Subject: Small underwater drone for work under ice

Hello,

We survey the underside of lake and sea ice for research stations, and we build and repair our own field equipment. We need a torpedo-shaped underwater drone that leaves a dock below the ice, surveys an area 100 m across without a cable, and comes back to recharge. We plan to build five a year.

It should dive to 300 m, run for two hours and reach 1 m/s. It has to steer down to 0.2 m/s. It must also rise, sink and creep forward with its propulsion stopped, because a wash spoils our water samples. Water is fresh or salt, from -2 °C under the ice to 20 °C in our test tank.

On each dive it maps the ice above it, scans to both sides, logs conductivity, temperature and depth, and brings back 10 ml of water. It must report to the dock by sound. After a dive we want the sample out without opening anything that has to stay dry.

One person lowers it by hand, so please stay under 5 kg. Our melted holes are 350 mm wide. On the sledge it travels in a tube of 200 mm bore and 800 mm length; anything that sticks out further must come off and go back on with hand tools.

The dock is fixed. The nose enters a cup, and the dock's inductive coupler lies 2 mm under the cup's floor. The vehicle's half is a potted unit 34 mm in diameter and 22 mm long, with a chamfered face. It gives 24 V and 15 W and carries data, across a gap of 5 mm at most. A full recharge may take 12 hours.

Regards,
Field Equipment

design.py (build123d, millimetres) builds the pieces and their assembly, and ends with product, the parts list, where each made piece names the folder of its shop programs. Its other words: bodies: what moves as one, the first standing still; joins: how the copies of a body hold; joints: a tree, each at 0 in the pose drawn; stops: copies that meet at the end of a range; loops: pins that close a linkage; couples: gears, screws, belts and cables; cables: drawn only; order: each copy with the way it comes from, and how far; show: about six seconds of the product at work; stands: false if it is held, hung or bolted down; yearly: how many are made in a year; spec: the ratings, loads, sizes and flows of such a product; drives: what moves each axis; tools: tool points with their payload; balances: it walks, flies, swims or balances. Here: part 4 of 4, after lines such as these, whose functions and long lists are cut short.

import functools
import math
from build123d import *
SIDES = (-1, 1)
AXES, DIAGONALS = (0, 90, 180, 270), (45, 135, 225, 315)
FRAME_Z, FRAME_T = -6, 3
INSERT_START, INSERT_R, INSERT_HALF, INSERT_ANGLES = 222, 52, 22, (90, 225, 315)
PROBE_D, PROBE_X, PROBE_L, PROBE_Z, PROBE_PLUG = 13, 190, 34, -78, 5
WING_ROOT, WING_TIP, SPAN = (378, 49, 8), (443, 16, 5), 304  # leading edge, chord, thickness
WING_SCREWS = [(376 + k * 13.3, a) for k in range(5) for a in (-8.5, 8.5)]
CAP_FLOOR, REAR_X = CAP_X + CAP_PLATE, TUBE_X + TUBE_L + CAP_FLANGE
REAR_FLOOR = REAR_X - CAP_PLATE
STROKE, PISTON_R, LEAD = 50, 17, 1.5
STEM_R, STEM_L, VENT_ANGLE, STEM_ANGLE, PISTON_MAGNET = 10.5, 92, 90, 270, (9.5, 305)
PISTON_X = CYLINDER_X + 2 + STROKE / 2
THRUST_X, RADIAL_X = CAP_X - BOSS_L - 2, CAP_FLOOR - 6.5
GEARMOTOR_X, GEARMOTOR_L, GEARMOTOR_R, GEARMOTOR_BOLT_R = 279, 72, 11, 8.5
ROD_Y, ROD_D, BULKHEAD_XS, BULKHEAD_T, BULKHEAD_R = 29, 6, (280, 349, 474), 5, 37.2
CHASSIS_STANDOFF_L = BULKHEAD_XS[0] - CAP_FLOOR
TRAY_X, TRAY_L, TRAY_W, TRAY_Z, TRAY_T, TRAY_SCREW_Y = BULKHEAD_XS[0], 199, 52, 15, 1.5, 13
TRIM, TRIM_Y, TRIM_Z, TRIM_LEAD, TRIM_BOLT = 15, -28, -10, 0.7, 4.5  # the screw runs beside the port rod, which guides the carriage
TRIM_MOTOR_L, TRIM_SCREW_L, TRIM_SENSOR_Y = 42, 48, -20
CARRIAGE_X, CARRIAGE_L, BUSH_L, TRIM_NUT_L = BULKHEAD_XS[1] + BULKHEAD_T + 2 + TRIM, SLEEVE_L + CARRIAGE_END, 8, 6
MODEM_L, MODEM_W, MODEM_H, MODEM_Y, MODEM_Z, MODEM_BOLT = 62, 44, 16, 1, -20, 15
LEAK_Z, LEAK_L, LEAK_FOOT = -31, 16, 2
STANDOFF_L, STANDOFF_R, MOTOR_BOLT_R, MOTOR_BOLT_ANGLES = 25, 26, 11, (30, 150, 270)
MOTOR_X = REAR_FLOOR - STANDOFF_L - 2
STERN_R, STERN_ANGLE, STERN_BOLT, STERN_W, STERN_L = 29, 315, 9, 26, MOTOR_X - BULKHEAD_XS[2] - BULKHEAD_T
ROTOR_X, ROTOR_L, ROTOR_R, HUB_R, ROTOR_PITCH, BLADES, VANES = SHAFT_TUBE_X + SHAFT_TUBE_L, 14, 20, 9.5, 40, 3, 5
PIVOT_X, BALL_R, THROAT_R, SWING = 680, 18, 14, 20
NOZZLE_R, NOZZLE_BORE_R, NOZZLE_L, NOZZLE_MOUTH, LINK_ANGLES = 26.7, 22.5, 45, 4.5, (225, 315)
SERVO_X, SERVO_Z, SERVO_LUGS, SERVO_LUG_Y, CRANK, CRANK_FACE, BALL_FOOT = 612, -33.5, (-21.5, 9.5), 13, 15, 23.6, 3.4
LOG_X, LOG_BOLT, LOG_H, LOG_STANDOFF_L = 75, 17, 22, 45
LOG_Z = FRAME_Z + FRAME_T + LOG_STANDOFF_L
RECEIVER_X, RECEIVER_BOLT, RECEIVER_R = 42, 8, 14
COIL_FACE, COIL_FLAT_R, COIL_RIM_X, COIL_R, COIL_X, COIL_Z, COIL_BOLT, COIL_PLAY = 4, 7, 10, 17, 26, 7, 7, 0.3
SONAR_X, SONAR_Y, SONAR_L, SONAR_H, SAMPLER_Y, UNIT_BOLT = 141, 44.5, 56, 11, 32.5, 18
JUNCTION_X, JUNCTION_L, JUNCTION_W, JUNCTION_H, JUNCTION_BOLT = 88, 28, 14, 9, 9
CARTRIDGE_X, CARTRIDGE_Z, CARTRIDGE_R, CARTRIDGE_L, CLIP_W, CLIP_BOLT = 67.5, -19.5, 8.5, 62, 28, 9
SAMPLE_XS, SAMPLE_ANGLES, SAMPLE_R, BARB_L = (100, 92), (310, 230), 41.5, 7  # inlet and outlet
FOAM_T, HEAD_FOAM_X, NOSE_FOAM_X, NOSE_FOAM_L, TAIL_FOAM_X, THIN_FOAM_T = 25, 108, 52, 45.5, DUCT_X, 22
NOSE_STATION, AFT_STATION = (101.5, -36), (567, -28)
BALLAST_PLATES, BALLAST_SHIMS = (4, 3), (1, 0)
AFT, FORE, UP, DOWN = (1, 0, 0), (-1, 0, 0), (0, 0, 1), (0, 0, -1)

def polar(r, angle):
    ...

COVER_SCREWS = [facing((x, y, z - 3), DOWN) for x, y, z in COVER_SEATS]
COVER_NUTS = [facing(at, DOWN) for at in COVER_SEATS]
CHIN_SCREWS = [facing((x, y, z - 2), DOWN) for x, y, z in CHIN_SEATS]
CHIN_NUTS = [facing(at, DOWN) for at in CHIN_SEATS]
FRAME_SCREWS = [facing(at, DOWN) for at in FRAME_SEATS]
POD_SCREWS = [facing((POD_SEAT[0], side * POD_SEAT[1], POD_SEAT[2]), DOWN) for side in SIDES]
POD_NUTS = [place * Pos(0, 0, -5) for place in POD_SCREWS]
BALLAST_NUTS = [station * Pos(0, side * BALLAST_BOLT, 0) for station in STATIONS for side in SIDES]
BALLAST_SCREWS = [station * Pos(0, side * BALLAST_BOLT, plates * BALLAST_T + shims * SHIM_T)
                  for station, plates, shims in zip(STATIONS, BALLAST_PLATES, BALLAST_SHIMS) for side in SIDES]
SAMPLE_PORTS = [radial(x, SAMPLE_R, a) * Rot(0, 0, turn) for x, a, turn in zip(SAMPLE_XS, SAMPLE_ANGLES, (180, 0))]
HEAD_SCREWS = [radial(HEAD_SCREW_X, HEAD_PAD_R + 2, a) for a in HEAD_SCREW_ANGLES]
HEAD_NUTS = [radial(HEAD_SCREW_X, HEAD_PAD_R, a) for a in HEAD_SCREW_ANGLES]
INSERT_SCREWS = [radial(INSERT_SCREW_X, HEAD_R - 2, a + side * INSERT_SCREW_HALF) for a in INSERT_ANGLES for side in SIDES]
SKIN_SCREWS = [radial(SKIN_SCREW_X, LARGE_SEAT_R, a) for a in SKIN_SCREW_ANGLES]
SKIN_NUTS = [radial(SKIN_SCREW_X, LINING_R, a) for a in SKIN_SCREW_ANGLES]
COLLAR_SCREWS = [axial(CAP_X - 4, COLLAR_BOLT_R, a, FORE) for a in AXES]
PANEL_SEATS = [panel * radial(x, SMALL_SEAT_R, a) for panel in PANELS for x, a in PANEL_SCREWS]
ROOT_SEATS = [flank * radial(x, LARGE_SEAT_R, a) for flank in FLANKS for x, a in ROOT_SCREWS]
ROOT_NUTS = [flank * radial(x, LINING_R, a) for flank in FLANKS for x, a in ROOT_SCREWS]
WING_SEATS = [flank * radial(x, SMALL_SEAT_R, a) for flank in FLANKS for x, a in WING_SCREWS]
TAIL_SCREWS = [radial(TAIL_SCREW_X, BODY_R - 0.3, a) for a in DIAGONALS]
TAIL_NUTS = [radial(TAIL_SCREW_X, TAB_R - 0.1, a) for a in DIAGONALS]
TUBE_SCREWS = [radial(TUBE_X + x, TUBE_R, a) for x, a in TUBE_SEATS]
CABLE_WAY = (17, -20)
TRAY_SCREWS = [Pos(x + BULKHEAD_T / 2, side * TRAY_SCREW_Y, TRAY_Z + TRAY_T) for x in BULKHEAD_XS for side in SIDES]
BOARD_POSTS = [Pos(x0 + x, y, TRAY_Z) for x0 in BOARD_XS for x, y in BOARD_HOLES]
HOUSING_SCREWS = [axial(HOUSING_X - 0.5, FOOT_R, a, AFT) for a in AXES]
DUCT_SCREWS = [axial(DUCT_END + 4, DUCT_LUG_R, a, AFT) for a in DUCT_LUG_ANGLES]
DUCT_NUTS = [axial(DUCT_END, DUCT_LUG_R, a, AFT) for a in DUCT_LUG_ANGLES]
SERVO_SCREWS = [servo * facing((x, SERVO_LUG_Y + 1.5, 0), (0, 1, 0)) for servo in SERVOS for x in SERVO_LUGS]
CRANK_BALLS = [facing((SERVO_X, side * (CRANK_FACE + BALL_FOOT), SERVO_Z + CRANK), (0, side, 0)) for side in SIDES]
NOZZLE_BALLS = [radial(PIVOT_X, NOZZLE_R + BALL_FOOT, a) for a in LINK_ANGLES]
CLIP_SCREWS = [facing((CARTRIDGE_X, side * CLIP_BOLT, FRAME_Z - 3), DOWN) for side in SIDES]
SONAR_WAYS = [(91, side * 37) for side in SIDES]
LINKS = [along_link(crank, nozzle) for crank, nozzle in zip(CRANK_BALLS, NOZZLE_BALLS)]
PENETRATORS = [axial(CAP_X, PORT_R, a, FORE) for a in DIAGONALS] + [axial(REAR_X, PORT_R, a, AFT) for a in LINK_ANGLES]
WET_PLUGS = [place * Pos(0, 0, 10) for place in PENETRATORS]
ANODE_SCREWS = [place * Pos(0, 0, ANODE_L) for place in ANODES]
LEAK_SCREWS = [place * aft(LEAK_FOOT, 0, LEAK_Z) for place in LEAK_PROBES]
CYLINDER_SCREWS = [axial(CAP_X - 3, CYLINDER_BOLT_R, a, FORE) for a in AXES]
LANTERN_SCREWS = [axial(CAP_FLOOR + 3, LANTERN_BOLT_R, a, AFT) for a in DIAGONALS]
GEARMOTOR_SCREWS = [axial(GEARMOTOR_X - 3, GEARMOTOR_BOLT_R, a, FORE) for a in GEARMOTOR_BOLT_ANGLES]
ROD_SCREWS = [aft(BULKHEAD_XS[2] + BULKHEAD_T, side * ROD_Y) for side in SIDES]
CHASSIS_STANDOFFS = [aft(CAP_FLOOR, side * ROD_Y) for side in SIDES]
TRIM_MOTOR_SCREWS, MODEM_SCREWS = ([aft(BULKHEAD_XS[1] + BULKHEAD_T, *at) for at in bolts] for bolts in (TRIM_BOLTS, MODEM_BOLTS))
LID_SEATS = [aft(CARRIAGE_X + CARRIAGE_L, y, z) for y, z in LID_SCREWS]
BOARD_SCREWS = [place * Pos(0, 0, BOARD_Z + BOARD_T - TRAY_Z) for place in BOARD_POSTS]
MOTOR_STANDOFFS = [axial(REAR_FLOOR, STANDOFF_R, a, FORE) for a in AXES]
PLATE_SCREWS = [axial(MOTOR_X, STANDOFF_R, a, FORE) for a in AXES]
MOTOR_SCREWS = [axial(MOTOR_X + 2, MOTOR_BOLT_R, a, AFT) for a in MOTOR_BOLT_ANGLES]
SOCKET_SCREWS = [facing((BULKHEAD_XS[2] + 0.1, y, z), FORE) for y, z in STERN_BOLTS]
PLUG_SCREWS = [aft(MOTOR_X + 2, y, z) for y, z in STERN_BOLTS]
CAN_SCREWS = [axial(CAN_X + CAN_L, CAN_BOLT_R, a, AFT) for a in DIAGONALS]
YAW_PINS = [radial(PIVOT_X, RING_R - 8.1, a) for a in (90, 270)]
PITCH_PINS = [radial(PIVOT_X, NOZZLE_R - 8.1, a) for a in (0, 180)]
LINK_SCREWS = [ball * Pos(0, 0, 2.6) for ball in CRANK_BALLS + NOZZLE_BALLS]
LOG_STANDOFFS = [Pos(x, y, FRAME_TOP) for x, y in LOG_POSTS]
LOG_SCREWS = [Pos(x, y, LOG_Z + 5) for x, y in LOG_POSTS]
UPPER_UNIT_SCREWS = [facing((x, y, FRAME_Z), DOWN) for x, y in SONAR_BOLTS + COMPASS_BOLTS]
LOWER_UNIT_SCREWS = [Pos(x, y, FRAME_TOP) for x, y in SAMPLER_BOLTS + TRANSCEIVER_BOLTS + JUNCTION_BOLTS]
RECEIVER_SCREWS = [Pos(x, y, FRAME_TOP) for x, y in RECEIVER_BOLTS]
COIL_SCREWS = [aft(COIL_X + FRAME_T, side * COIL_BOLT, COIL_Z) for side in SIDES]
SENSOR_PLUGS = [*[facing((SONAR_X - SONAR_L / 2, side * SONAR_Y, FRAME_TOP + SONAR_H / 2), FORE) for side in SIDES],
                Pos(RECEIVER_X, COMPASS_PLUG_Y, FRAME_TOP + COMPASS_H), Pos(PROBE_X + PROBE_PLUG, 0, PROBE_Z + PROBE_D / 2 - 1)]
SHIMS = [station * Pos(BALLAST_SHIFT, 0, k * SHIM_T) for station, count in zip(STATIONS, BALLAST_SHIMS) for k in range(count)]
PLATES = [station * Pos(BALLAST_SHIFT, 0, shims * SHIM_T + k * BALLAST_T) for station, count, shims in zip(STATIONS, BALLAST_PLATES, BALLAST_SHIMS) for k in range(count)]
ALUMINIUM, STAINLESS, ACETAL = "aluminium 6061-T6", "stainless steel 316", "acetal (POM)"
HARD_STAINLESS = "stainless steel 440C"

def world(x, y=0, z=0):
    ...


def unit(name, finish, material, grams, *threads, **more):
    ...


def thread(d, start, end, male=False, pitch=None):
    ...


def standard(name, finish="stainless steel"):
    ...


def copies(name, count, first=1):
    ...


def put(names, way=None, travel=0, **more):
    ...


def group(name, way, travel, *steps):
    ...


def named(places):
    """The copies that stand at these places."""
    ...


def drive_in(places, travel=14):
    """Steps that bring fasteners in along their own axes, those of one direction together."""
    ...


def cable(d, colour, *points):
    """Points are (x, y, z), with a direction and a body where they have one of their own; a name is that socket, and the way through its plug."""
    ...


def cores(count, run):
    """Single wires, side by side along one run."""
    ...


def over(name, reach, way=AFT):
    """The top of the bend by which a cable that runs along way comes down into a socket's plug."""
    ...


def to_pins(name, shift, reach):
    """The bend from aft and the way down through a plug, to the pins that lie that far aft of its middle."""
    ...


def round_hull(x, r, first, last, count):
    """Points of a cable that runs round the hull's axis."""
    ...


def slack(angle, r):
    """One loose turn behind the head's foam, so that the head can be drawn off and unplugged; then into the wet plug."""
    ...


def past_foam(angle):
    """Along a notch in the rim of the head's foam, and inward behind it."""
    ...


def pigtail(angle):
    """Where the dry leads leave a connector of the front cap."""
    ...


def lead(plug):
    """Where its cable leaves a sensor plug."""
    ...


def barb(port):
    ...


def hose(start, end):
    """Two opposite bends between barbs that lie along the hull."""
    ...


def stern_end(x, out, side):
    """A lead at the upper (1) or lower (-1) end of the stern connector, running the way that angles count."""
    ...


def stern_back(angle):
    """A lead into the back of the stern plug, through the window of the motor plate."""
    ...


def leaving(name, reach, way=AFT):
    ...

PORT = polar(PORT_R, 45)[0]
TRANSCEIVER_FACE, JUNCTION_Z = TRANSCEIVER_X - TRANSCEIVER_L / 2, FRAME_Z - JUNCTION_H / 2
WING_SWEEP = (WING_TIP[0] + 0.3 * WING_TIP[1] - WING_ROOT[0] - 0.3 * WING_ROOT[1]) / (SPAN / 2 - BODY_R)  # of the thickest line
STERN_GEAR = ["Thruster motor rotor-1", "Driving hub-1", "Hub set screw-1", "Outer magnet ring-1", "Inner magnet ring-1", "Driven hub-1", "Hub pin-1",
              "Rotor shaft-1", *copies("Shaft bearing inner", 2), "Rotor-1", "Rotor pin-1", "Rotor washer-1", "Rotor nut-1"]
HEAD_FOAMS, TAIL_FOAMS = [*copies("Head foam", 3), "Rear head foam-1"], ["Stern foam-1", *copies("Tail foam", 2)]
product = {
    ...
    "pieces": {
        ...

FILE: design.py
        # The bore behind the piston is damp after each stroke, so the screw's bearings are of hardened stainless steel
        "Thrust shaft washer": unit("stainless thrust ball bearing F8-16M", "stainless steel", HARD_STAINLESS, 1.5),
        "Thrust race": unit("stainless thrust ball bearing F8-16M", "stainless steel", HARD_STAINLESS, 2.5),
        **{f"Screw bearing {ring}": {"bought": "BEARING 688", "finish": "stainless steel", "material": HARD_STAINLESS} for ring in ("inner", "outer")},
        "Shaft bearing inner": {"bought": "BEARING 684", "finish": "white plastic", "material": "ceramic"},
        "Shaft bearing outer": {"bought": "BEARING 684", "finish": "white plastic", "material": "ceramic"},
        **{name: unit(f"hexagon standoff M3 x {length}, male-female", "aluminium", "aluminium", grams,
                      thread(3, (0, 0, 0), (0, 0, -5), True), thread(3, (0, 0, length), (0, 0, length - 8)))
           for name, length, grams in (("Standoff", STANDOFF_L, 1.6), ("Chassis standoff", CHASSIS_STANDOFF_L, 2), ("Log standoff", LOG_STANDOFF_L, 3.1))},
        **{name: {"bought": f"ORING {size}", "finish": "black rubber", "material": "rubber NBR"}
           for name, size in (("Cap O-ring", "71.5x2.5"), ("Cylinder O-ring", "30.5x2"), ("Piston O-ring", "30x2"), ("Can O-ring", "18.5x2"),
                              ("Bumper", "5.5x2"))},
        "Insert M2.5": standard("INSERT M2.5x4"), "Insert M3": standard("INSERT M3x4"),
        "Tail screw": {"bought": "ISO10642 M2.5x8", "finish": "blackened steel", "material": STAINLESS},
        **{name: standard(size) for name, size in (
            ("Cross pin", "ISO2338 3x14"), ("Hub pin", "ISO2338 1.5x8"), ("Rotor pin", "ISO2338 1.5x12"), ("Rotor washer", "ISO7089 M3"),
            ("Shaft pin", "ISO2338 2.5x14"), ("Hub set screw", "ISO4026 M3x4"), ("Rotor nut", "ISO10511 M3"), ("Jam nut", "ISO4032 M2"),
            ("Board post", "STANDOFF M2.5x4"), ("Button screw", "ISO7380 M2.5x6"), ("Anode screw", "ISO4762 M3x16"),
            ("Fitting screw", "ISO4762 M2.5x6"), ("Flange screw", "ISO4762 M2.5x8"), ("Head screw", "ISO7380 M3x6"),
            ("Tapping screw", "TAPPING 2.2x6.5"), ("Panel screw", "TAPPING 1.6x6.5"), ("Wing root screw", "TAPPING 1.6x6.5"),
            ("Flush screw", "ISO10642 M2.5x8"), ("Long flush screw", "ISO10642 M2.5x10"),
            ("Ballast screw", "ISO7380 M3x16"), ("Hull screw", "ISO4762 M3x8"), ("Long screw", "ISO4762 M3x10"), ("Motor screw", "ISO4762 M3x6"),
            ("Tray screw", "ISO7380 M2.5x8"), ("Board screw", "ISO7380 M2.5x5"), ("Trim motor screw", "ISO4762 M1.6x8"), ("Link screw", "ISO4762 M2x10"))},
    },
    "bodies": {
        "hull": ["Front cap-1"],
        "gimbal": ["Gimbal ring-1", *named(YAW_PINS)],
        "nozzle": ["Nozzle-1", *named(PITCH_PINS), *copies("Link ball", 2, 3), *copies("Link screw", 2, 3)],
        "port crank": ["Servo crank-1", "Link ball-1", "Link screw-1"],
        "starboard crank": ["Servo crank-2", "Link ball-2", "Link screw-2"],
        "port rod": ["Push rod-1", "Link socket-1", "Link socket-3", "Jam nut-1", "Jam nut-3"],
        "starboard rod": ["Push rod-2", "Link socket-2", "Link socket-4", "Jam nut-2", "Jam nut-4"],
        "rotor": STERN_GEAR,
        "battery": ["Carriage-1", "Carriage lid-1", "Trim nut-1", "Battery pack-1", "Pack pad-1", "Trim magnet-1", *copies("Carriage bush", 2), *named(LID_SEATS)],
        "trim screw": ["Trim screw-1"],
        "piston": ["Piston-1", "Piston wiper-1", *copies("Piston O-ring", 2), "Guide ring-1", "Piston nut-1", "Piston magnet-1"],
        "piston screw": ["Piston screw-1", "Thrust shaft washer-1", "Screw bearing inner-1", "Screw circlip-1", "Coupling-1", "Cross pin-1",
                         "Shaft pin-1", "Piston gearmotor shaft-1"],
    },
    "joins": [
        # Dry screws in metal go in with thread locker, wet ones with marine anti-seize paste; neither is listed
        *[[name, host, "press"] for places, host in (
            (COVER_NUTS, "Upper cover-1"), (CHIN_NUTS + POD_NUTS + BALLAST_NUTS[:2], "Head shell-1"), (TAIL_NUTS + ROOT_NUTS, "Mid-body skin-1"),
            (DUCT_NUTS + BALLAST_NUTS[2:], "Intake housing-1"), (HEAD_NUTS + SKIN_NUTS, "Collar-1"), (YAW_PINS, "Gimbal ring-1"), (PITCH_PINS, "Nozzle-1"))
          for name in named(places)],
        *[[name, host, "press"] for name, host in zip(named(SENSOR_PLUGS), [*copies("Side-scan array", 2), "Compass-1", "CTD probe-1"])],
        *[[name, "Head shell-1", "glue"] for name in copies("Sample port", 2)], ["Sample cartridge-1", "Cartridge clip-1", "snap"],
        *[[name, "Board tray-1", "press"] for name in copies("Board post", len(BOARD_POSTS))],
        *[[name, "Carriage-1", "glue"] for name in [*copies("Carriage bush", 2), "Trim nut-1"]],
        *[[name, f"Chassis rod-{k % 2 + 1}", "press"] for k, name in enumerate(copies("Bumper", 4))],
        *[[name, "Tail cone-1", "glue"] for name in copies("Intake liner", 2)],
        *[[*pair, "glue"] for pair in zip(HEAD_FOAMS, HEAD_FOAMS[1:])],  # one block, which slides off to free the cylinder's screws
        *[[name, "Intake housing-1", "glue"] for name in TAIL_FOAMS],
        ["Narrow cone foam-1", "Tail cone-1", "glue"], ["Wide cone foam-1", "Narrow cone foam-1", "glue"], ["Duct foam-1", "Wide cone foam-1", "glue"],
        *[[name, "Pressure tube-1", "glue"] for name in copies("Hull foam", 4)],
        *[[name, "Shaft tube-1", "glue"] for name in copies("Shaft bearing outer", 2)],
        ["Nose foam-1", "Head frame-1", "glue"], ["Nose foam-2", "Nose foam-1", "glue"], ["Dome foam-1", "Upper cover-1", "glue"],
        ["CTD probe-1", "Belly pod-1", "glue"], ["Pack pad-1", "Carriage lid-1", "glue"],
        ["Piston nut-1", "Piston-1", "glue"], ["Piston magnet-1", "Piston nut-1", "glue"], *[[name, "Front cap-1", "glue"] for name in copies("Guide rod", 4)],
        ["End switch probe-1", "Front cap-1", "glue"], ["Cross pin-1", "Coupling-1", "press"], ["Shaft pin-1", "Coupling-1", "press"],
        ["Screw bearing outer-1", "Front cap-1", "press"],
        ["Trim magnet-1", "Carriage-1", "glue"], ["Trim sensor-1", "Board tray-1", "glue"], ["Thermal pad-1", "Board tray-1", "glue"],
        ["Outer magnet ring-1", "Driving hub-1", "glue"], ["Inner magnet ring-1", "Driven hub-1", "glue"], ["Driven hub-1", "Rotor shaft-1", "glue"],
        ["Hub pin-1", "Driven hub-1", "glue"], ["Rotor pin-1", "Rotor shaft-1", "glue"],
        ["Inner magnet ring-1", "Outer magnet ring-1", "magnet"],
    ],
    "joints": [
        {"name": "nozzle yaw", "type": "hinge", "on": "hull", "moves": "gimbal", "at": world(PIVOT_X), "axis": UP, "range": [-SWING, SWING]},
        {"name": "nozzle pitch", "type": "hinge", "on": "gimbal", "moves": "nozzle", "at": world(PIVOT_X), "axis": [0, 1, 0], "range": [-SWING, SWING]},
        {"name": "thruster", "type": "hinge", "on": "hull", "moves": "rotor", "at": world(ROTOR_X), "axis": AFT},
        {"name": "trim", "type": "slide", "on": "hull", "moves": "battery", "at": world(CARRIAGE_X), "axis": AFT, "range": [-TRIM, TRIM]},
        {"name": "buoyancy", "type": "slide", "on": "hull", "moves": "piston", "at": world(PISTON_X), "axis": FORE, "range": [-STROKE / 2, STROKE / 2]},
        {"name": "trim screw", "type": "hinge", "on": "hull", "moves": "trim screw", "at": world(BULKHEAD_XS[1], TRIM_Y, TRIM_Z), "axis": AFT},
        {"name": "piston screw", "type": "hinge", "on": "hull", "moves": "piston screw", "at": world(RADIAL_X), "axis": AFT},
        *[joint for side, ball in zip(("port", "starboard"), CRANK_BALLS) for joint in (
            {"name": f"{side} crank", "type": "hinge", "on": "hull", "moves": f"{side} crank", "at": world(SERVO_X, ball.position.Y, SERVO_Z), "axis": [0, 1, 0]},
            {"name": f"{side} rod", "type": "ball", "on": f"{side} crank", "moves": f"{side} rod", "at": world(*ball.position), "axis": [0, 1, 0]})],
    ],
    "loops": [{"type": "ball", "between": [f"{side} rod", "nozzle"], "at": world(*ball.position), "axis": list(Plane(ball).z_dir)}
              for side, ball in zip(("port", "starboard"), NOZZLE_BALLS)],
    "couples": [{"follows": "trim screw", "drive": "trim", "ratio": -360 / TRIM_LEAD, "between": ["Trim screw-1", "Trim nut-1"]},
                {"follows": "piston screw", "drive": "buoyancy", "ratio": 360 / LEAD, "between": ["Piston screw-1", "Piston nut-1"]}],
    "stops": [*[{"joint": joint, "at": side * SWING, "between": ["Nozzle-1", "Duct outlet-1"]} for joint in ("nozzle yaw", "nozzle pitch") for side in SIDES],
              {"joint": "buoyancy", "at": STROKE / 2, "between": ["Piston-1", "Cylinder-1"]},
              {"joint": "buoyancy", "at": -STROKE / 2, "between": ["Piston nut-1", "Piston screw-1"]},
              {"joint": "trim", "at": -TRIM, "between": ["Carriage-1", "Bumper-1"]}, {"joint": "trim", "at": TRIM, "between": ["Carriage-1", "Bumper-3"]}],
    "drives": [
        {"joint": "nozzle yaw", "by": ["Nozzle servo-1", "Servo crank-1"], "with": "nozzle pitch", "rated": 0.2, "peak": 0.4, "speed": 30, "brake": False},
        {"joint": "nozzle pitch", "by": ["Nozzle servo-2", "Servo crank-2"], "with": "nozzle yaw", "rated": 0.2, "peak": 0.4, "speed": 30, "brake": False},
        {"joint": "thruster", "by": ["Thruster stator-1", "Thruster motor rotor-1"], "rated": 0.05, "peak": 0.06, "speed": 25000, "brake": False},
        {"joint": "trim", "by": ["Trim gearmotor-1", "Trim screw-1"], "rated": 20, "peak": 40, "speed": 2, "brake": False},
        # The sea pushes with 2720 N at 3 MPa, and the seals drag; 3 N m give 3500 N through the greased screw at 28 %
        {"joint": "buoyancy", "by": ["Piston gearmotor-1", "Piston gearmotor shaft-1"], "rated": 2950, "peak": 3500, "speed": 1, "brake": False},
    ],
    "tools": [{"on": "Sample cartridge-1", "at": world(CARTRIDGE_X, 0, CARTRIDGE_Z), "payload_kg": 0.01}],

    # Rails. Pack 14.4 V, 72 Wh; on the power board it feeds the drive rail through a 5 A fuse, and everything else through a 2 A fuse.
    #   At the dock the coupler gives 24 V, 0.6 A, also when switched off. It sets the main switch, feeds the computer, the pack's heating foil through a
    #   fuse of its own, and the charger: 0.56 A to 16.5 V, with pre-charge, timer, the pack's thermistor (0 to 40 C) and an input limit; the computer can stop it.
    #   Main switch and stop latch: a magnet held briefly over the port wing root cuts every rail, and they stay off until it is held over the starboard one.
    #   Drive rail 14.4 V, 4.6 A at the peak, through two switches in series: one follows the main switch, the other the computer's RUN.
    #   Reserve rail 14.4 V, 0.75 A at the peak: velocity log, modem and side-scan transceiver, each behind a load switch and a resettable fuse.
    #   It stays on when the drives are cut or their fuse has blown.
    #   5 V, 0.4 A, step-down on the power board: computer, compass, probe and sampler pump. 5 V, 1 A, from the drive rail on the drive board: nozzle servos.
    #   The pump, the wet sensors and each servo have a resettable fuse, so that a flooded one is shed and the controllers run on.
    #   3.3 V, 0.2 A, from a regulator on the computer board, and on the drive board from a second step-down that the servos do not share.
    # Drive board: thruster (three-phase bridge, held to 2.4 A by a shunt; sockets phases and halls), piston gearmotor with its encoder (H-bridge, 1.5 A;
    #   piston), trim gearmotor with its encoder (H-bridge, 0.3 A; trim), trim sensor, both servos (pulse outputs), pressure sensor (I2C; depth).
    # Computer board: inertial unit and 512 MB of log on the board; velocity log (log), acoustic modem, from which a lead runs to its transducer (modem),
    #   side-scan transceiver with its arrays, compass and CTD probe on one RS-485 line through the junction (sensors), the coupler's data link for
    #   missions and logs (dock), sampler pump (pump), both leak probes (leak), the piston's end switches (ends); serial bus to the drive board.
    #   A leak or a low pack drives the piston out, sheds log and sonar, and calls the dock; on 0.8 W the last tenth of the pack then lasts 9 h.
    # The RS-485 line has a TVS array at its socket. Signal sockets of one board with as many ways have one pin order.
    # Each cable holds all the cores of its socket; only the battery and the end switches have single leads.
    # Wet cables are round; dry leads are flat ribbons, d their thickness, tied to the chassis.
    # A pigtail's crimped contacts go into their plug once its connector is screwed home. Dry plugs and ties are left out
    "cables": [
        # Head to the connectors of the front cap: log, coupler, acoustic transducer, and the junction's lead
        cable(2, "black", (LOG_X + 12, -25.3, LOG_Z + 3, (1, -0.9, 0)), (98, -32.5, 39.5), *past_foam(135), *slack(135, 33)),
        cable(2, "red", (COIL_X, 15.5, COIL_Z + 3, AFT), (44, 28, 14), (62, 34.5, 17), (90, 34.5, 27), *past_foam(45), *slack(45, 35.5)),
        cable(2, "black", (RECEIVER_X + 10.6, 3, -30, (1, 0, -0.4)), (78, 3, -41.5), (HEAD_FOAM_X - 8, 4, -47.3, AFT), (206, 4, -47.3, AFT),
              (212.5, 10.5, -44, (0, 1, 0.6)), (213, *polar(40, 325), (0, *polar(1, 60))), *slack(315, 38)),
        cable(2, "black", (JUNCTION_X, -JUNCTION_L / 2, JUNCTION_Z - 1.5, (0, -1, 0)), (94, -22, -19), (112, -25.5, -28.2, AFT), (205, -25.5, -28.2, AFT), *slack(225, 40.5)),
        # In the head: the side-scan arrays to their transceiver; transceiver, compass, pump and probe to the junction
        *[cable(1.6, "black", lead(plug), (*way, FRAME_Z + FRAME_T / 2, (-0.3, -side * 0.1, -1)), *run, (TRANSCEIVER_FACE, *run[-1][1:]))
          for side, plug, way, run in zip(SIDES, SENSOR_PLUGS, SONAR_WAYS, (
              [(85, -31, -12), (79, -18, -12.5, (0, 1, 0)), (79, 18, -12.5, (0, 1, 0)), (91, 30, -13.5, AFT)], [(97, 36.5, -13.5, AFT)]))],
        cable(1.6, "black", (TRANSCEIVER_FACE, 26, JUNCTION_Z, FORE), (99, 26, JUNCTION_Z, FORE), (JUNCTION_X + 2, JUNCTION_L / 2, JUNCTION_Z, (0, -1, 0))),
        cable(1.6, "black", lead(SENSOR_PLUGS[2]), (RECEIVER_X, -18, 26, (0, -1, 0)), (RECEIVER_X, -26, 18, DOWN), (RECEIVER_X, -26, -2.5, DOWN),
              (48.5, -25.5, -8.8, AFT), (75, -22.5, -8.8, AFT), (JUNCTION_X - 4.5, -JUNCTION_L / 2, JUNCTION_Z + 1, (0, 1, 0))),
        cable(1.6, "black", (SONAR_X - 23, -36.5, -10, FORE), (101, -30, -10), (JUNCTION_X + 4.5, -JUNCTION_L / 2, JUNCTION_Z, (0, 1, 0))),
        cable(1.6, "black", lead(SENSOR_PLUGS[3]), (PROBE_X - 7, 0, -48.5, FORE), (HEAD_FOAM_X, 0, -47, FORE), (91.5, 0, -46.3, FORE), (84.5, 0, -39, UP),
              (84.5, 0, FRAME_Z - JUNCTION_H, UP)),
        # The sampler's hoses: sea, starboard port, cartridge, pump, and back to the sea on the port side
        hose((CARTRIDGE_X + BARB_L, CARTRIDGE_L / 2 + 2.5, CARTRIDGE_Z), barb(SAMPLE_PORTS[0])),
        hose((CARTRIDGE_X + BARB_L, -CARTRIDGE_L / 2 - 2.5, CARTRIDGE_Z), (SONAR_X - 23, -30, -12)),
        hose(barb(SAMPLE_PORTS[1]), (SONAR_X - 23, -30, -20)),
        # Front cap to the boards
        cable(1.2, "grey", pigtail(135), (270, -16, 25), over("log", 4), "log"),
        cable(1.6, "red", pigtail(45), (274, 10, 28), (300, 0, 35.4, AFT), over("coil", 5), "coil"),
        cable(1, "grey", pigtail(45), (272, 14, 26), (290, 12, 33, AFT), over("dock", 3.5), "dock"),
        cable(1.2, "grey", pigtail(225), (263, -19.5, -6), (266, -16, 14), (274, -1, 27), (284, 13, 31), over("sensors", 4), "sensors"),
        cable(1.2, "grey", pigtail(225), (265, -21.5, -8), (271, -21.5, 12), (278, -14, 28), (292, -11.5, 33, AFT), over("pump", 4), "pump"),
        # The modem: from its transducer, and to the computer
        cable(1.2, "grey", pigtail(315), (BULKHEAD_XS[0] - 5, *CABLE_WAY, AFT), (BULKHEAD_XS[1] - MODEM_L, *CABLE_WAY, AFT)),
        cable(1.2, "grey", (336, 19, MODEM_Z + MODEM_H / 2, UP), (338, 22.5, 3), (341, 28, 14), (342.5, 26, 24), (342.5, 13, 31.9, (0, -1, 0)),
              over("modem", 4, (0, -1, 0)), "modem"),
        # The battery's leads, in a loop that rolls with the carriage: plus, and minus with the cores of heater and thermistor
        *[cable(1.4, colour, (CARRIAGE_X + x, -21, 5.9, (1, -0.25, 0.25), "battery"), (CARRIAGE_X + 44, -23.5, z, AFT, "battery"),
                (440, -23.5, z, AFT), (445, -28.5, z, (0, -1, 0)), (440, -33.5, z, FORE), (420, -33, z + 0.5, FORE), (408, -28.3, z + 9.5), (398, -18, z + 20),
                *to_pins("battery", pins, 4.2))
          for colour, x, z, pins in (("red", 27, 8.6, 5), ("black", 19, 10.4, -2.5))],
        # Between the boards
        cable(1.6, "red", "drive out", over("drive in", 5.9), "drive in"),
        cable(1.2, "grey", "computer out", leaving("computer out", 4, FORE), (340, 13, 33, FORE), over("computer in", 4, FORE), "computer in"),
        cable(1.2, "grey", "computer bus", leaving("computer bus", 4), (365, 13, 33, AFT), over("drive bus", 4), "drive bus"),
        # Piston and trim drives with their switches and sensors, and the leak probes
        cable(1.2, "grey", (GEARMOTOR_X + GEARMOTOR_L - 4, -8, 0, (0, -1, 0)), (346, -18, 2), (345, -27.5, 11), (348, -27.5, 20), (362, -18, 30), (390, -15, 32, AFT),
              over("piston", 4), "piston"),
        cable(1.2, "grey", (BULKHEAD_XS[1] - TRIM_MOTOR_L, TRIM_Y, TRIM_Z, FORE), (300, -23.5, -3, UP), (304, -25, 7), (314, -28, 15), (333, -26.5, 23),
              (352, -15, 32), (390, -5, 35.5, AFT), (425, -12, 33.5), over("trim", 4), "trim"),
        *cores(3, cable(0.7, "grey", (CAP_FLOOR, 0, -STEM_R, AFT), (260, 0, -STEM_R, AFT), (266, 0, -15, (0.3, 0, -1)), (269, -8, -22), (273, -20, -10),
                        (274, -23, 10), (281, -21, 26), (296, -21, 29.5, AFT), (318, -21, 29.5, AFT), over("ends", 3.5), "ends")),
        cable(1, "blue", (BULKHEAD_XS[0] - LEAK_FOOT, -3, LEAK_Z + 2.5, FORE), (271, -12, -26), (268, -23, -11), (269, -24, 6), (276, -25, 19), (290, -23.5, 26.5),
              (308, -21, 29.5), over("leak", 3.5), "leak"),
        cable(1, "blue", (BULKHEAD_XS[2] + BULKHEAD_T + LEAK_FOOT, -3, LEAK_Z + 2.5, AFT), (486, -14, -27), (485, -28, -12), (485, -31, 8), (476, -27.5, 21, FORE),
              (352, -26.5, 24, FORE), (338, -21, 29.5), over("leak", 3.5, FORE), "leak"),
        cable(1, "grey", (CARRIAGE_X + 26, TRIM_SENSOR_Y, TRAY_Z - 0.7, AFT), (410, -21, TRAY_Z - 0.9), (421, -24.5, TRAY_Z - 1), (428, -28.5, 17), (436, -25, 25), (445, -20.5, 29.5),
              over("trim sensor", 3.5), "trim sensor"),
        # Nozzle servos to the connectors of the rear cap
        *[cable(2, "black", (SERVO_X - 13, side * 19, SERVO_Z, (0, side, 0)), (592, side * 25.5, SERVO_Z + 1, FORE), (574, side * 23.5, -22),
                (REAR_X + 20, side * PORT, -PORT, FORE)) for side in SIDES],
        # Thruster motor, pressure sensor and those connectors to the stern plug
        *[cable(d, colour, (MOTOR_X - 1.5, *polar(21.5, a), (0, *polar(1, a))), *round_hull(MOTOR_X - x, r, a + 30, 272, 2), stern_end(STERN_L - x, out, -1))
          for d, colour, a, x, r, out in ((1.6, "black", 215, 4, 32, 1), (1, "grey", 225, 5.5, 30.5, -2))],
        cable(1, "grey", (REAR_FLOOR + 1, -PORT, PORT, FORE), *round_hull(511, 31.5, 110, -10, 4), *stern_back(45)),
        cable(1.2, "grey", (REAR_FLOOR - 1, PORT, -PORT, FORE), *stern_back(135)),
        cable(1.2, "grey", (REAR_FLOOR - 1, -PORT, -PORT, FORE), *round_hull(512, 31.5, 260, 280, 2), *stern_back(260)),
        # Stern socket to the drive board
        cable(1.6, "black", stern_end(7.5, 0, 1), *round_hull(486.5, 31.5, 10, 60, 3), over("phases", 5, FORE), "phases"),
        cable(1, "grey", stern_end(6, -2.5, 1), *round_hull(485, 29, 10, 35, 2), (478, 15, 29, FORE), (465, 13, 33, FORE), over("halls", 3.5, FORE), "halls"),
        cable(1, "grey", stern_end(5.5, 1.5, 1), *round_hull(484.5, 33.5, 10, 50, 2), (478, 12, 33.5, FORE), (457, 12, 33.5, FORE), over("depth", 3.5, FORE), "depth"),
        cable(1, "grey", stern_end(4, 3, 1), *round_hull(483, 35, 10, 35, 2), over("starboard servo", 3.5, FORE), "starboard servo"),
        cable(1, "grey", stern_end(9, 2.5, 1), *round_hull(488, 34, 10, 90, 3), over("port servo", 3.5, FORE), "port servo"),
    ],
    # After a dive: the chin panel's two screws free the sample cartridge and the nose ballast; the data go out through the coil.
    # Each wing comes off with its root block. Under the tail cone lie the aft ballast and the vacuum plug.
    # Service: with its two screws out the skin slides 17 aft and bares the tube's front screws; head, chassis, battery and boards then draw out as one.
    # Cables and hoses are laid and plugged along the way; they have no steps of their own
    "order": [
        put("Front cap-1"), put(copies("Cap O-ring", 2), AFT, 20), put("Cylinder O-ring-1", FORE, 12), *drive_in(PENETRATORS[:4]),
        put("Anode-1", FORE, 6), *drive_in(ANODE_SCREWS[:1], 20),
        put(["Screw bearing inner-1", "Screw bearing outer-1"], AFT, 25), put(["Thrust shaft washer-1", "Thrust race-1"], FORE, 10),
        put("Piston screw-1", FORE, 40), put("Screw circlip-1", AFT, 18), put([*copies("Guide rod", 4), "End switch probe-1"], FORE, 90),
        *group("piston", FORE, 50, put("Piston nut-1"), put("Piston magnet-1", AFT, 10), put("Piston-1", FORE, 20), put("Guide ring-1", FORE, 18),
               put("Piston O-ring-2", FORE, 14), put("Piston O-ring-1", FORE, 10), put("Piston wiper-1", FORE, 6)),
        put("Cylinder-1", FORE, 125), *drive_in(CYLINDER_SCREWS),
        *group("piston drive", AFT, 30, put(["Piston gearmotor-1", "Piston gearmotor shaft-1"]), put("Lantern-1", FORE, 25), drive_in(GEARMOTOR_SCREWS, 35),
               group("coupling", FORE, 26, put("Coupling-1"), put("Cross pin-1", UP, 16)), put("Shaft pin-1", UP, 24)),
        *drive_in(LANTERN_SCREWS, 105), *drive_in(CHASSIS_STANDOFFS, 110),
        *group("front bulkhead", AFT, 95, put("Front bulkhead-1"), put("Leak probe-1", FORE, 6), drive_in(LEAK_SCREWS[:1], 35)),
        put(copies("Chassis post", 2), AFT, 80),
        *group("trim drive", AFT, 70, put("Trim bulkhead-1"), put(["Trim gearmotor-1", "Trim screw-1"], FORE, 55), drive_in(TRIM_MOTOR_SCREWS, 50),
               put("Acoustic modem-1", FORE, 10), drive_in(MODEM_SCREWS, 50)),
        put(copies("Chassis rod", 2), AFT, 60), put(copies("Bumper", 2), AFT, 125),
        *group("battery", AFT, 110, put("Carriage-1"), put(["Trim nut-1", "Carriage bush-1"], FORE, 12), put("Carriage bush-2", AFT, 12),
               put("Trim magnet-1", UP, 5), put("Battery pack-1", AFT, 90),
               group("lid", AFT, 8, put("Carriage lid-1"), put("Pack pad-1", FORE, 5)), drive_in(LID_SEATS)),
        put(copies("Bumper", 2, 3), AFT, 6),

        *group("rear bulkhead", AFT, 6, put("Rear bulkhead-1"), put(["Stern socket-1", "Leak probe-2"], AFT, 6), drive_in(SOCKET_SCREWS), drive_in(LEAK_SCREWS[1:], 35)),
        *drive_in(ROD_SCREWS),
        *group("tray", UP, 30, put("Board tray-1"), put(copies("Board post", len(BOARD_POSTS)), DOWN, 8), put("Trim sensor-1", DOWN, 5),
               put("Thermal pad-1", UP, 5)),
        *drive_in(TRAY_SCREWS), put(["Computer board-1", "Power board-1", "Drive board-1"], UP, 25), *drive_in(BOARD_SCREWS),
        put("Pressure tube-1", AFT, 275), *drive_in(TUBE_SCREWS[:4]),
        *group("rear cap", AFT, 60, put("Rear cap-1"), put(copies("Cap O-ring", 2, 3), FORE, 20), drive_in(PENETRATORS[4:]),
               put(["Vacuum plug-1", "Pressure sensor-1", "Anode-2"], AFT, 14), drive_in(ANODE_SCREWS[1:], 20),
               group("can", AFT, 30, put("Sealing can-1"), put("Can O-ring-1", FORE, 25)), drive_in(CAN_SCREWS), drive_in(MOTOR_STANDOFFS, 22),
               group("thruster motor", FORE, 30, put(["Thruster stator-1", "Thruster motor rotor-1"]), put("Motor plate-1", AFT, 14), drive_in(MOTOR_SCREWS),
                     put("Stern plug-1", FORE, 12), drive_in(PLUG_SCREWS),
                     put("Driving hub-1", AFT, 12), put("Hub set screw-1", UP, 22), put("Outer magnet ring-1", AFT, 14)),
               drive_in(PLATE_SCREWS, 25)),
        *drive_in(TUBE_SCREWS[4:]),
        *group("collar", FORE, 185, put("Collar-1"), drive_in(HEAD_NUTS + SKIN_NUTS)), *drive_in(COLLAR_SCREWS, 35), *drive_in(WET_PLUGS[:4]),
        *group("head foam", FORE, 115, [put(name, AFT, 10) for name in HEAD_FOAMS]),
        *[put(name, UP if k < 2 else DOWN, 40) for k, name in enumerate(copies("Hull foam", 4))],
        *group("mid-body", AFT, 325, put("Mid-body skin-1"), drive_in(TAIL_NUTS + ROOT_NUTS),
               [put(copies("Side panel", 2, 2 * k + 1), (0, side, 0), 20) for k, side in enumerate(SIDES)], drive_in(PANEL_SEATS)),
        *drive_in(SKIN_SCREWS),
        *group("shaft", AFT, 45, put("Shaft tube-1"), put("Rotor shaft-1", AFT, 120), put(["Shaft bearing inner-1", "Shaft bearing outer-1"], FORE, 22),
               put(["Shaft bearing inner-2", "Shaft bearing outer-2"], AFT, 28), put("Driven hub-1", FORE, 18), put(["Hub pin-1", "Rotor pin-1"], UP, 14),
               put("Inner magnet ring-1", FORE, 14)),
        *group("intake housing", AFT, 115, put("Intake housing-1"), drive_in(DUCT_NUTS + BALLAST_NUTS[2:]), [put(name, UP, 35) for name in TAIL_FOAMS]),
        *drive_in(HOUSING_SCREWS, 110),
        put("Rotor-1", AFT, 25), put("Rotor washer-1", AFT, 10), put("Rotor nut-1", AFT, 10), put("Duct outlet-1", AFT, 8), *drive_in(DUCT_SCREWS, 45),
        put("Gimbal ring-1", AFT, 14), *drive_in(YAW_PINS), put("Nozzle-1", AFT, 14), *drive_in(PITCH_PINS),
        *[put([f"Nozzle servo-{k + 1}", f"Servo crank-{k + 1}"], (0, side, 0), 35) for k, side in enumerate(SIDES)], *drive_in(SERVO_SCREWS, 30),
        *[put(name, path=[[6, 0, 0], [8, side * 8, 0], [0, side * 40, 0]]) for name, side in zip(named(WET_PLUGS[4:]), SIDES)],
        *[step for k, side in enumerate(SIDES) for step in group(f"link {k + 1}", (0, side, -0.4), 20, put(f"Push rod-{k + 1}"), *[
            put([f"{part}-{k + 1 + 2 * end}" for part in parts], [-v for v in Plane(LINKS[k][end]).x_dir], 12)
            for end in (0, 1) for parts in (["Jam nut"], ["Link socket", "Link ball"])])],
        *drive_in(LINK_SCREWS), *[put(name, DOWN, 20) for name in named(SHIMS[BALLAST_SHIMS[0]:] + PLATES[BALLAST_PLATES[0]:])], *drive_in(BALLAST_SCREWS[2:], 20),
        *group("tail", AFT, 185, put("Tail cone-1"), put("Narrow cone foam-1", FORE, 140), put("Wide cone foam-1", FORE, 120), put("Duct foam-1", FORE, 100),
               [put(f"Intake liner-{k + 1}", (0, side, 0), 28) for k, side in enumerate(SIDES)]),
        *[put(f"Rear strip-{k + 1}", (0, *polar(1, a)), 10) for k, a in enumerate(DIAGONALS)], *drive_in(TAIL_SCREWS),
        *group("head", FORE, 140, put("Head shell-1"), drive_in(CHIN_NUTS + POD_NUTS + BALLAST_NUTS[:2], 35),
               [put(f"Sample port-{k + 1}", path=[[0, *polar(-14, a)], [150, 0, 0]]) for k, a in enumerate(SAMPLE_ANGLES)],
               group("head frame", AFT, 220, put("Head frame-1"), put(copies("Grommet", 2), UP, 8),
                     put("Charging coil-1", FORE, 10), drive_in(COIL_SCREWS), put("Receiver pad-1", DOWN, 6),
                     put("Acoustic receiver-1", DOWN, 6), drive_in(RECEIVER_SCREWS), put([*copies("Side-scan array", 2), "Compass-1"], UP, 8),
                     drive_in(UPPER_UNIT_SCREWS, 30), put(["Sampler pump-1", "Side-scan transceiver-1", "Cable junction-1"], DOWN, 8), drive_in(LOWER_UNIT_SCREWS, 30),
                     drive_in(SENSOR_PLUGS[:3], 8), drive_in(LOG_STANDOFFS), put("Nose foam-1", UP, 50)),
               drive_in(FRAME_SCREWS, 50), put("Nose foam-2", UP, 45), put("Velocity log-1", UP, 25), drive_in(LOG_SCREWS, 35),
               group("upper cover", UP, 40, put("Upper cover-1"), drive_in(COVER_NUTS), put("Dome foam-1", DOWN, 35)), drive_in(COVER_SCREWS, 115)),
        *drive_in(HEAD_SCREWS), *[put(f"Collar insert-{k + 1}", (0, *polar(1, a)), 12) for k, a in enumerate(INSERT_ANGLES)], *drive_in(INSERT_SCREWS),
        *group("pod", DOWN, 12, put("Belly pod-1"), put("CTD probe-1", AFT, 18), drive_in(SENSOR_PLUGS[3:], 22)), *drive_in(POD_SCREWS, 32),
        *[put(named([place]), path=[[NOSE_STATION[0] - 9 - place.position.X, 0, 0], [0, 0, 3], [-15, 0, 0], [0, 0, -45]])
          for place in SHIMS[:BALLAST_SHIMS[0]] + PLATES[:BALLAST_PLATES[0]]],
        *drive_in(BALLAST_SCREWS[:2], 60), put("Cartridge clip-1", DOWN, 45), *drive_in(CLIP_SCREWS, 45), put("Sample cartridge-1", DOWN, 45),
        put("Chin panel-1", DOWN, 50), *drive_in(CHIN_SCREWS, 40),
        *[step for k, side in enumerate(SIDES) for step in group(
            f"wing {k + 1}", (0, side, 0), 15, put(f"Root block-{k + 1}"), put(f"Wing-{k + 1}", (-WING_SWEEP, -side, 0), 125),
            drive_in(WING_SEATS[k * len(WING_SCREWS):][:len(WING_SCREWS)]))],
        *drive_in(ROOT_SEATS),
    ],
    "show": [
        {"move": {"thruster": 1080}, "seconds": 1, "steady": True},
        {"move": {"thruster": 2160, "nozzle yaw": SWING}, "seconds": 1},
        {"move": {"thruster": 3240, "nozzle yaw": -SWING}, "seconds": 1},
        {"move": {"thruster": 4320, "nozzle yaw": 0, "nozzle pitch": -SWING, "buoyancy": -STROKE / 2, "trim": -TRIM}, "seconds": 1.5},
        {"move": {"thruster": 5400, "nozzle pitch": SWING, "buoyancy": STROKE / 2, "trim": TRIM}, "seconds": 1.5},
        {"move": {"thruster": 6120, "nozzle yaw": 14, "nozzle pitch": 14, "buoyancy": 0, "trim": 0}, "seconds": 1},
        {"move": {"thruster": 7200, "nozzle yaw": -14, "nozzle pitch": -14}, "seconds": 1.5},
        {"move": {"thruster": 7920, "nozzle yaw": 0, "nozzle pitch": 0}, "seconds": 1},
    ],
    "spec": {"grams": 4000, "size": [724, SPAN, None], "volts": 14.4, "watts": 35, "run_hours": 2, "hot": {"Battery pack-1": 25},
             "flows": [{"of": "sea water", "bar": 0.1, "in": world(595, -30), "out": world(PIVOT_X + NOZZLE_L - 5), "bore": 6}]},
}
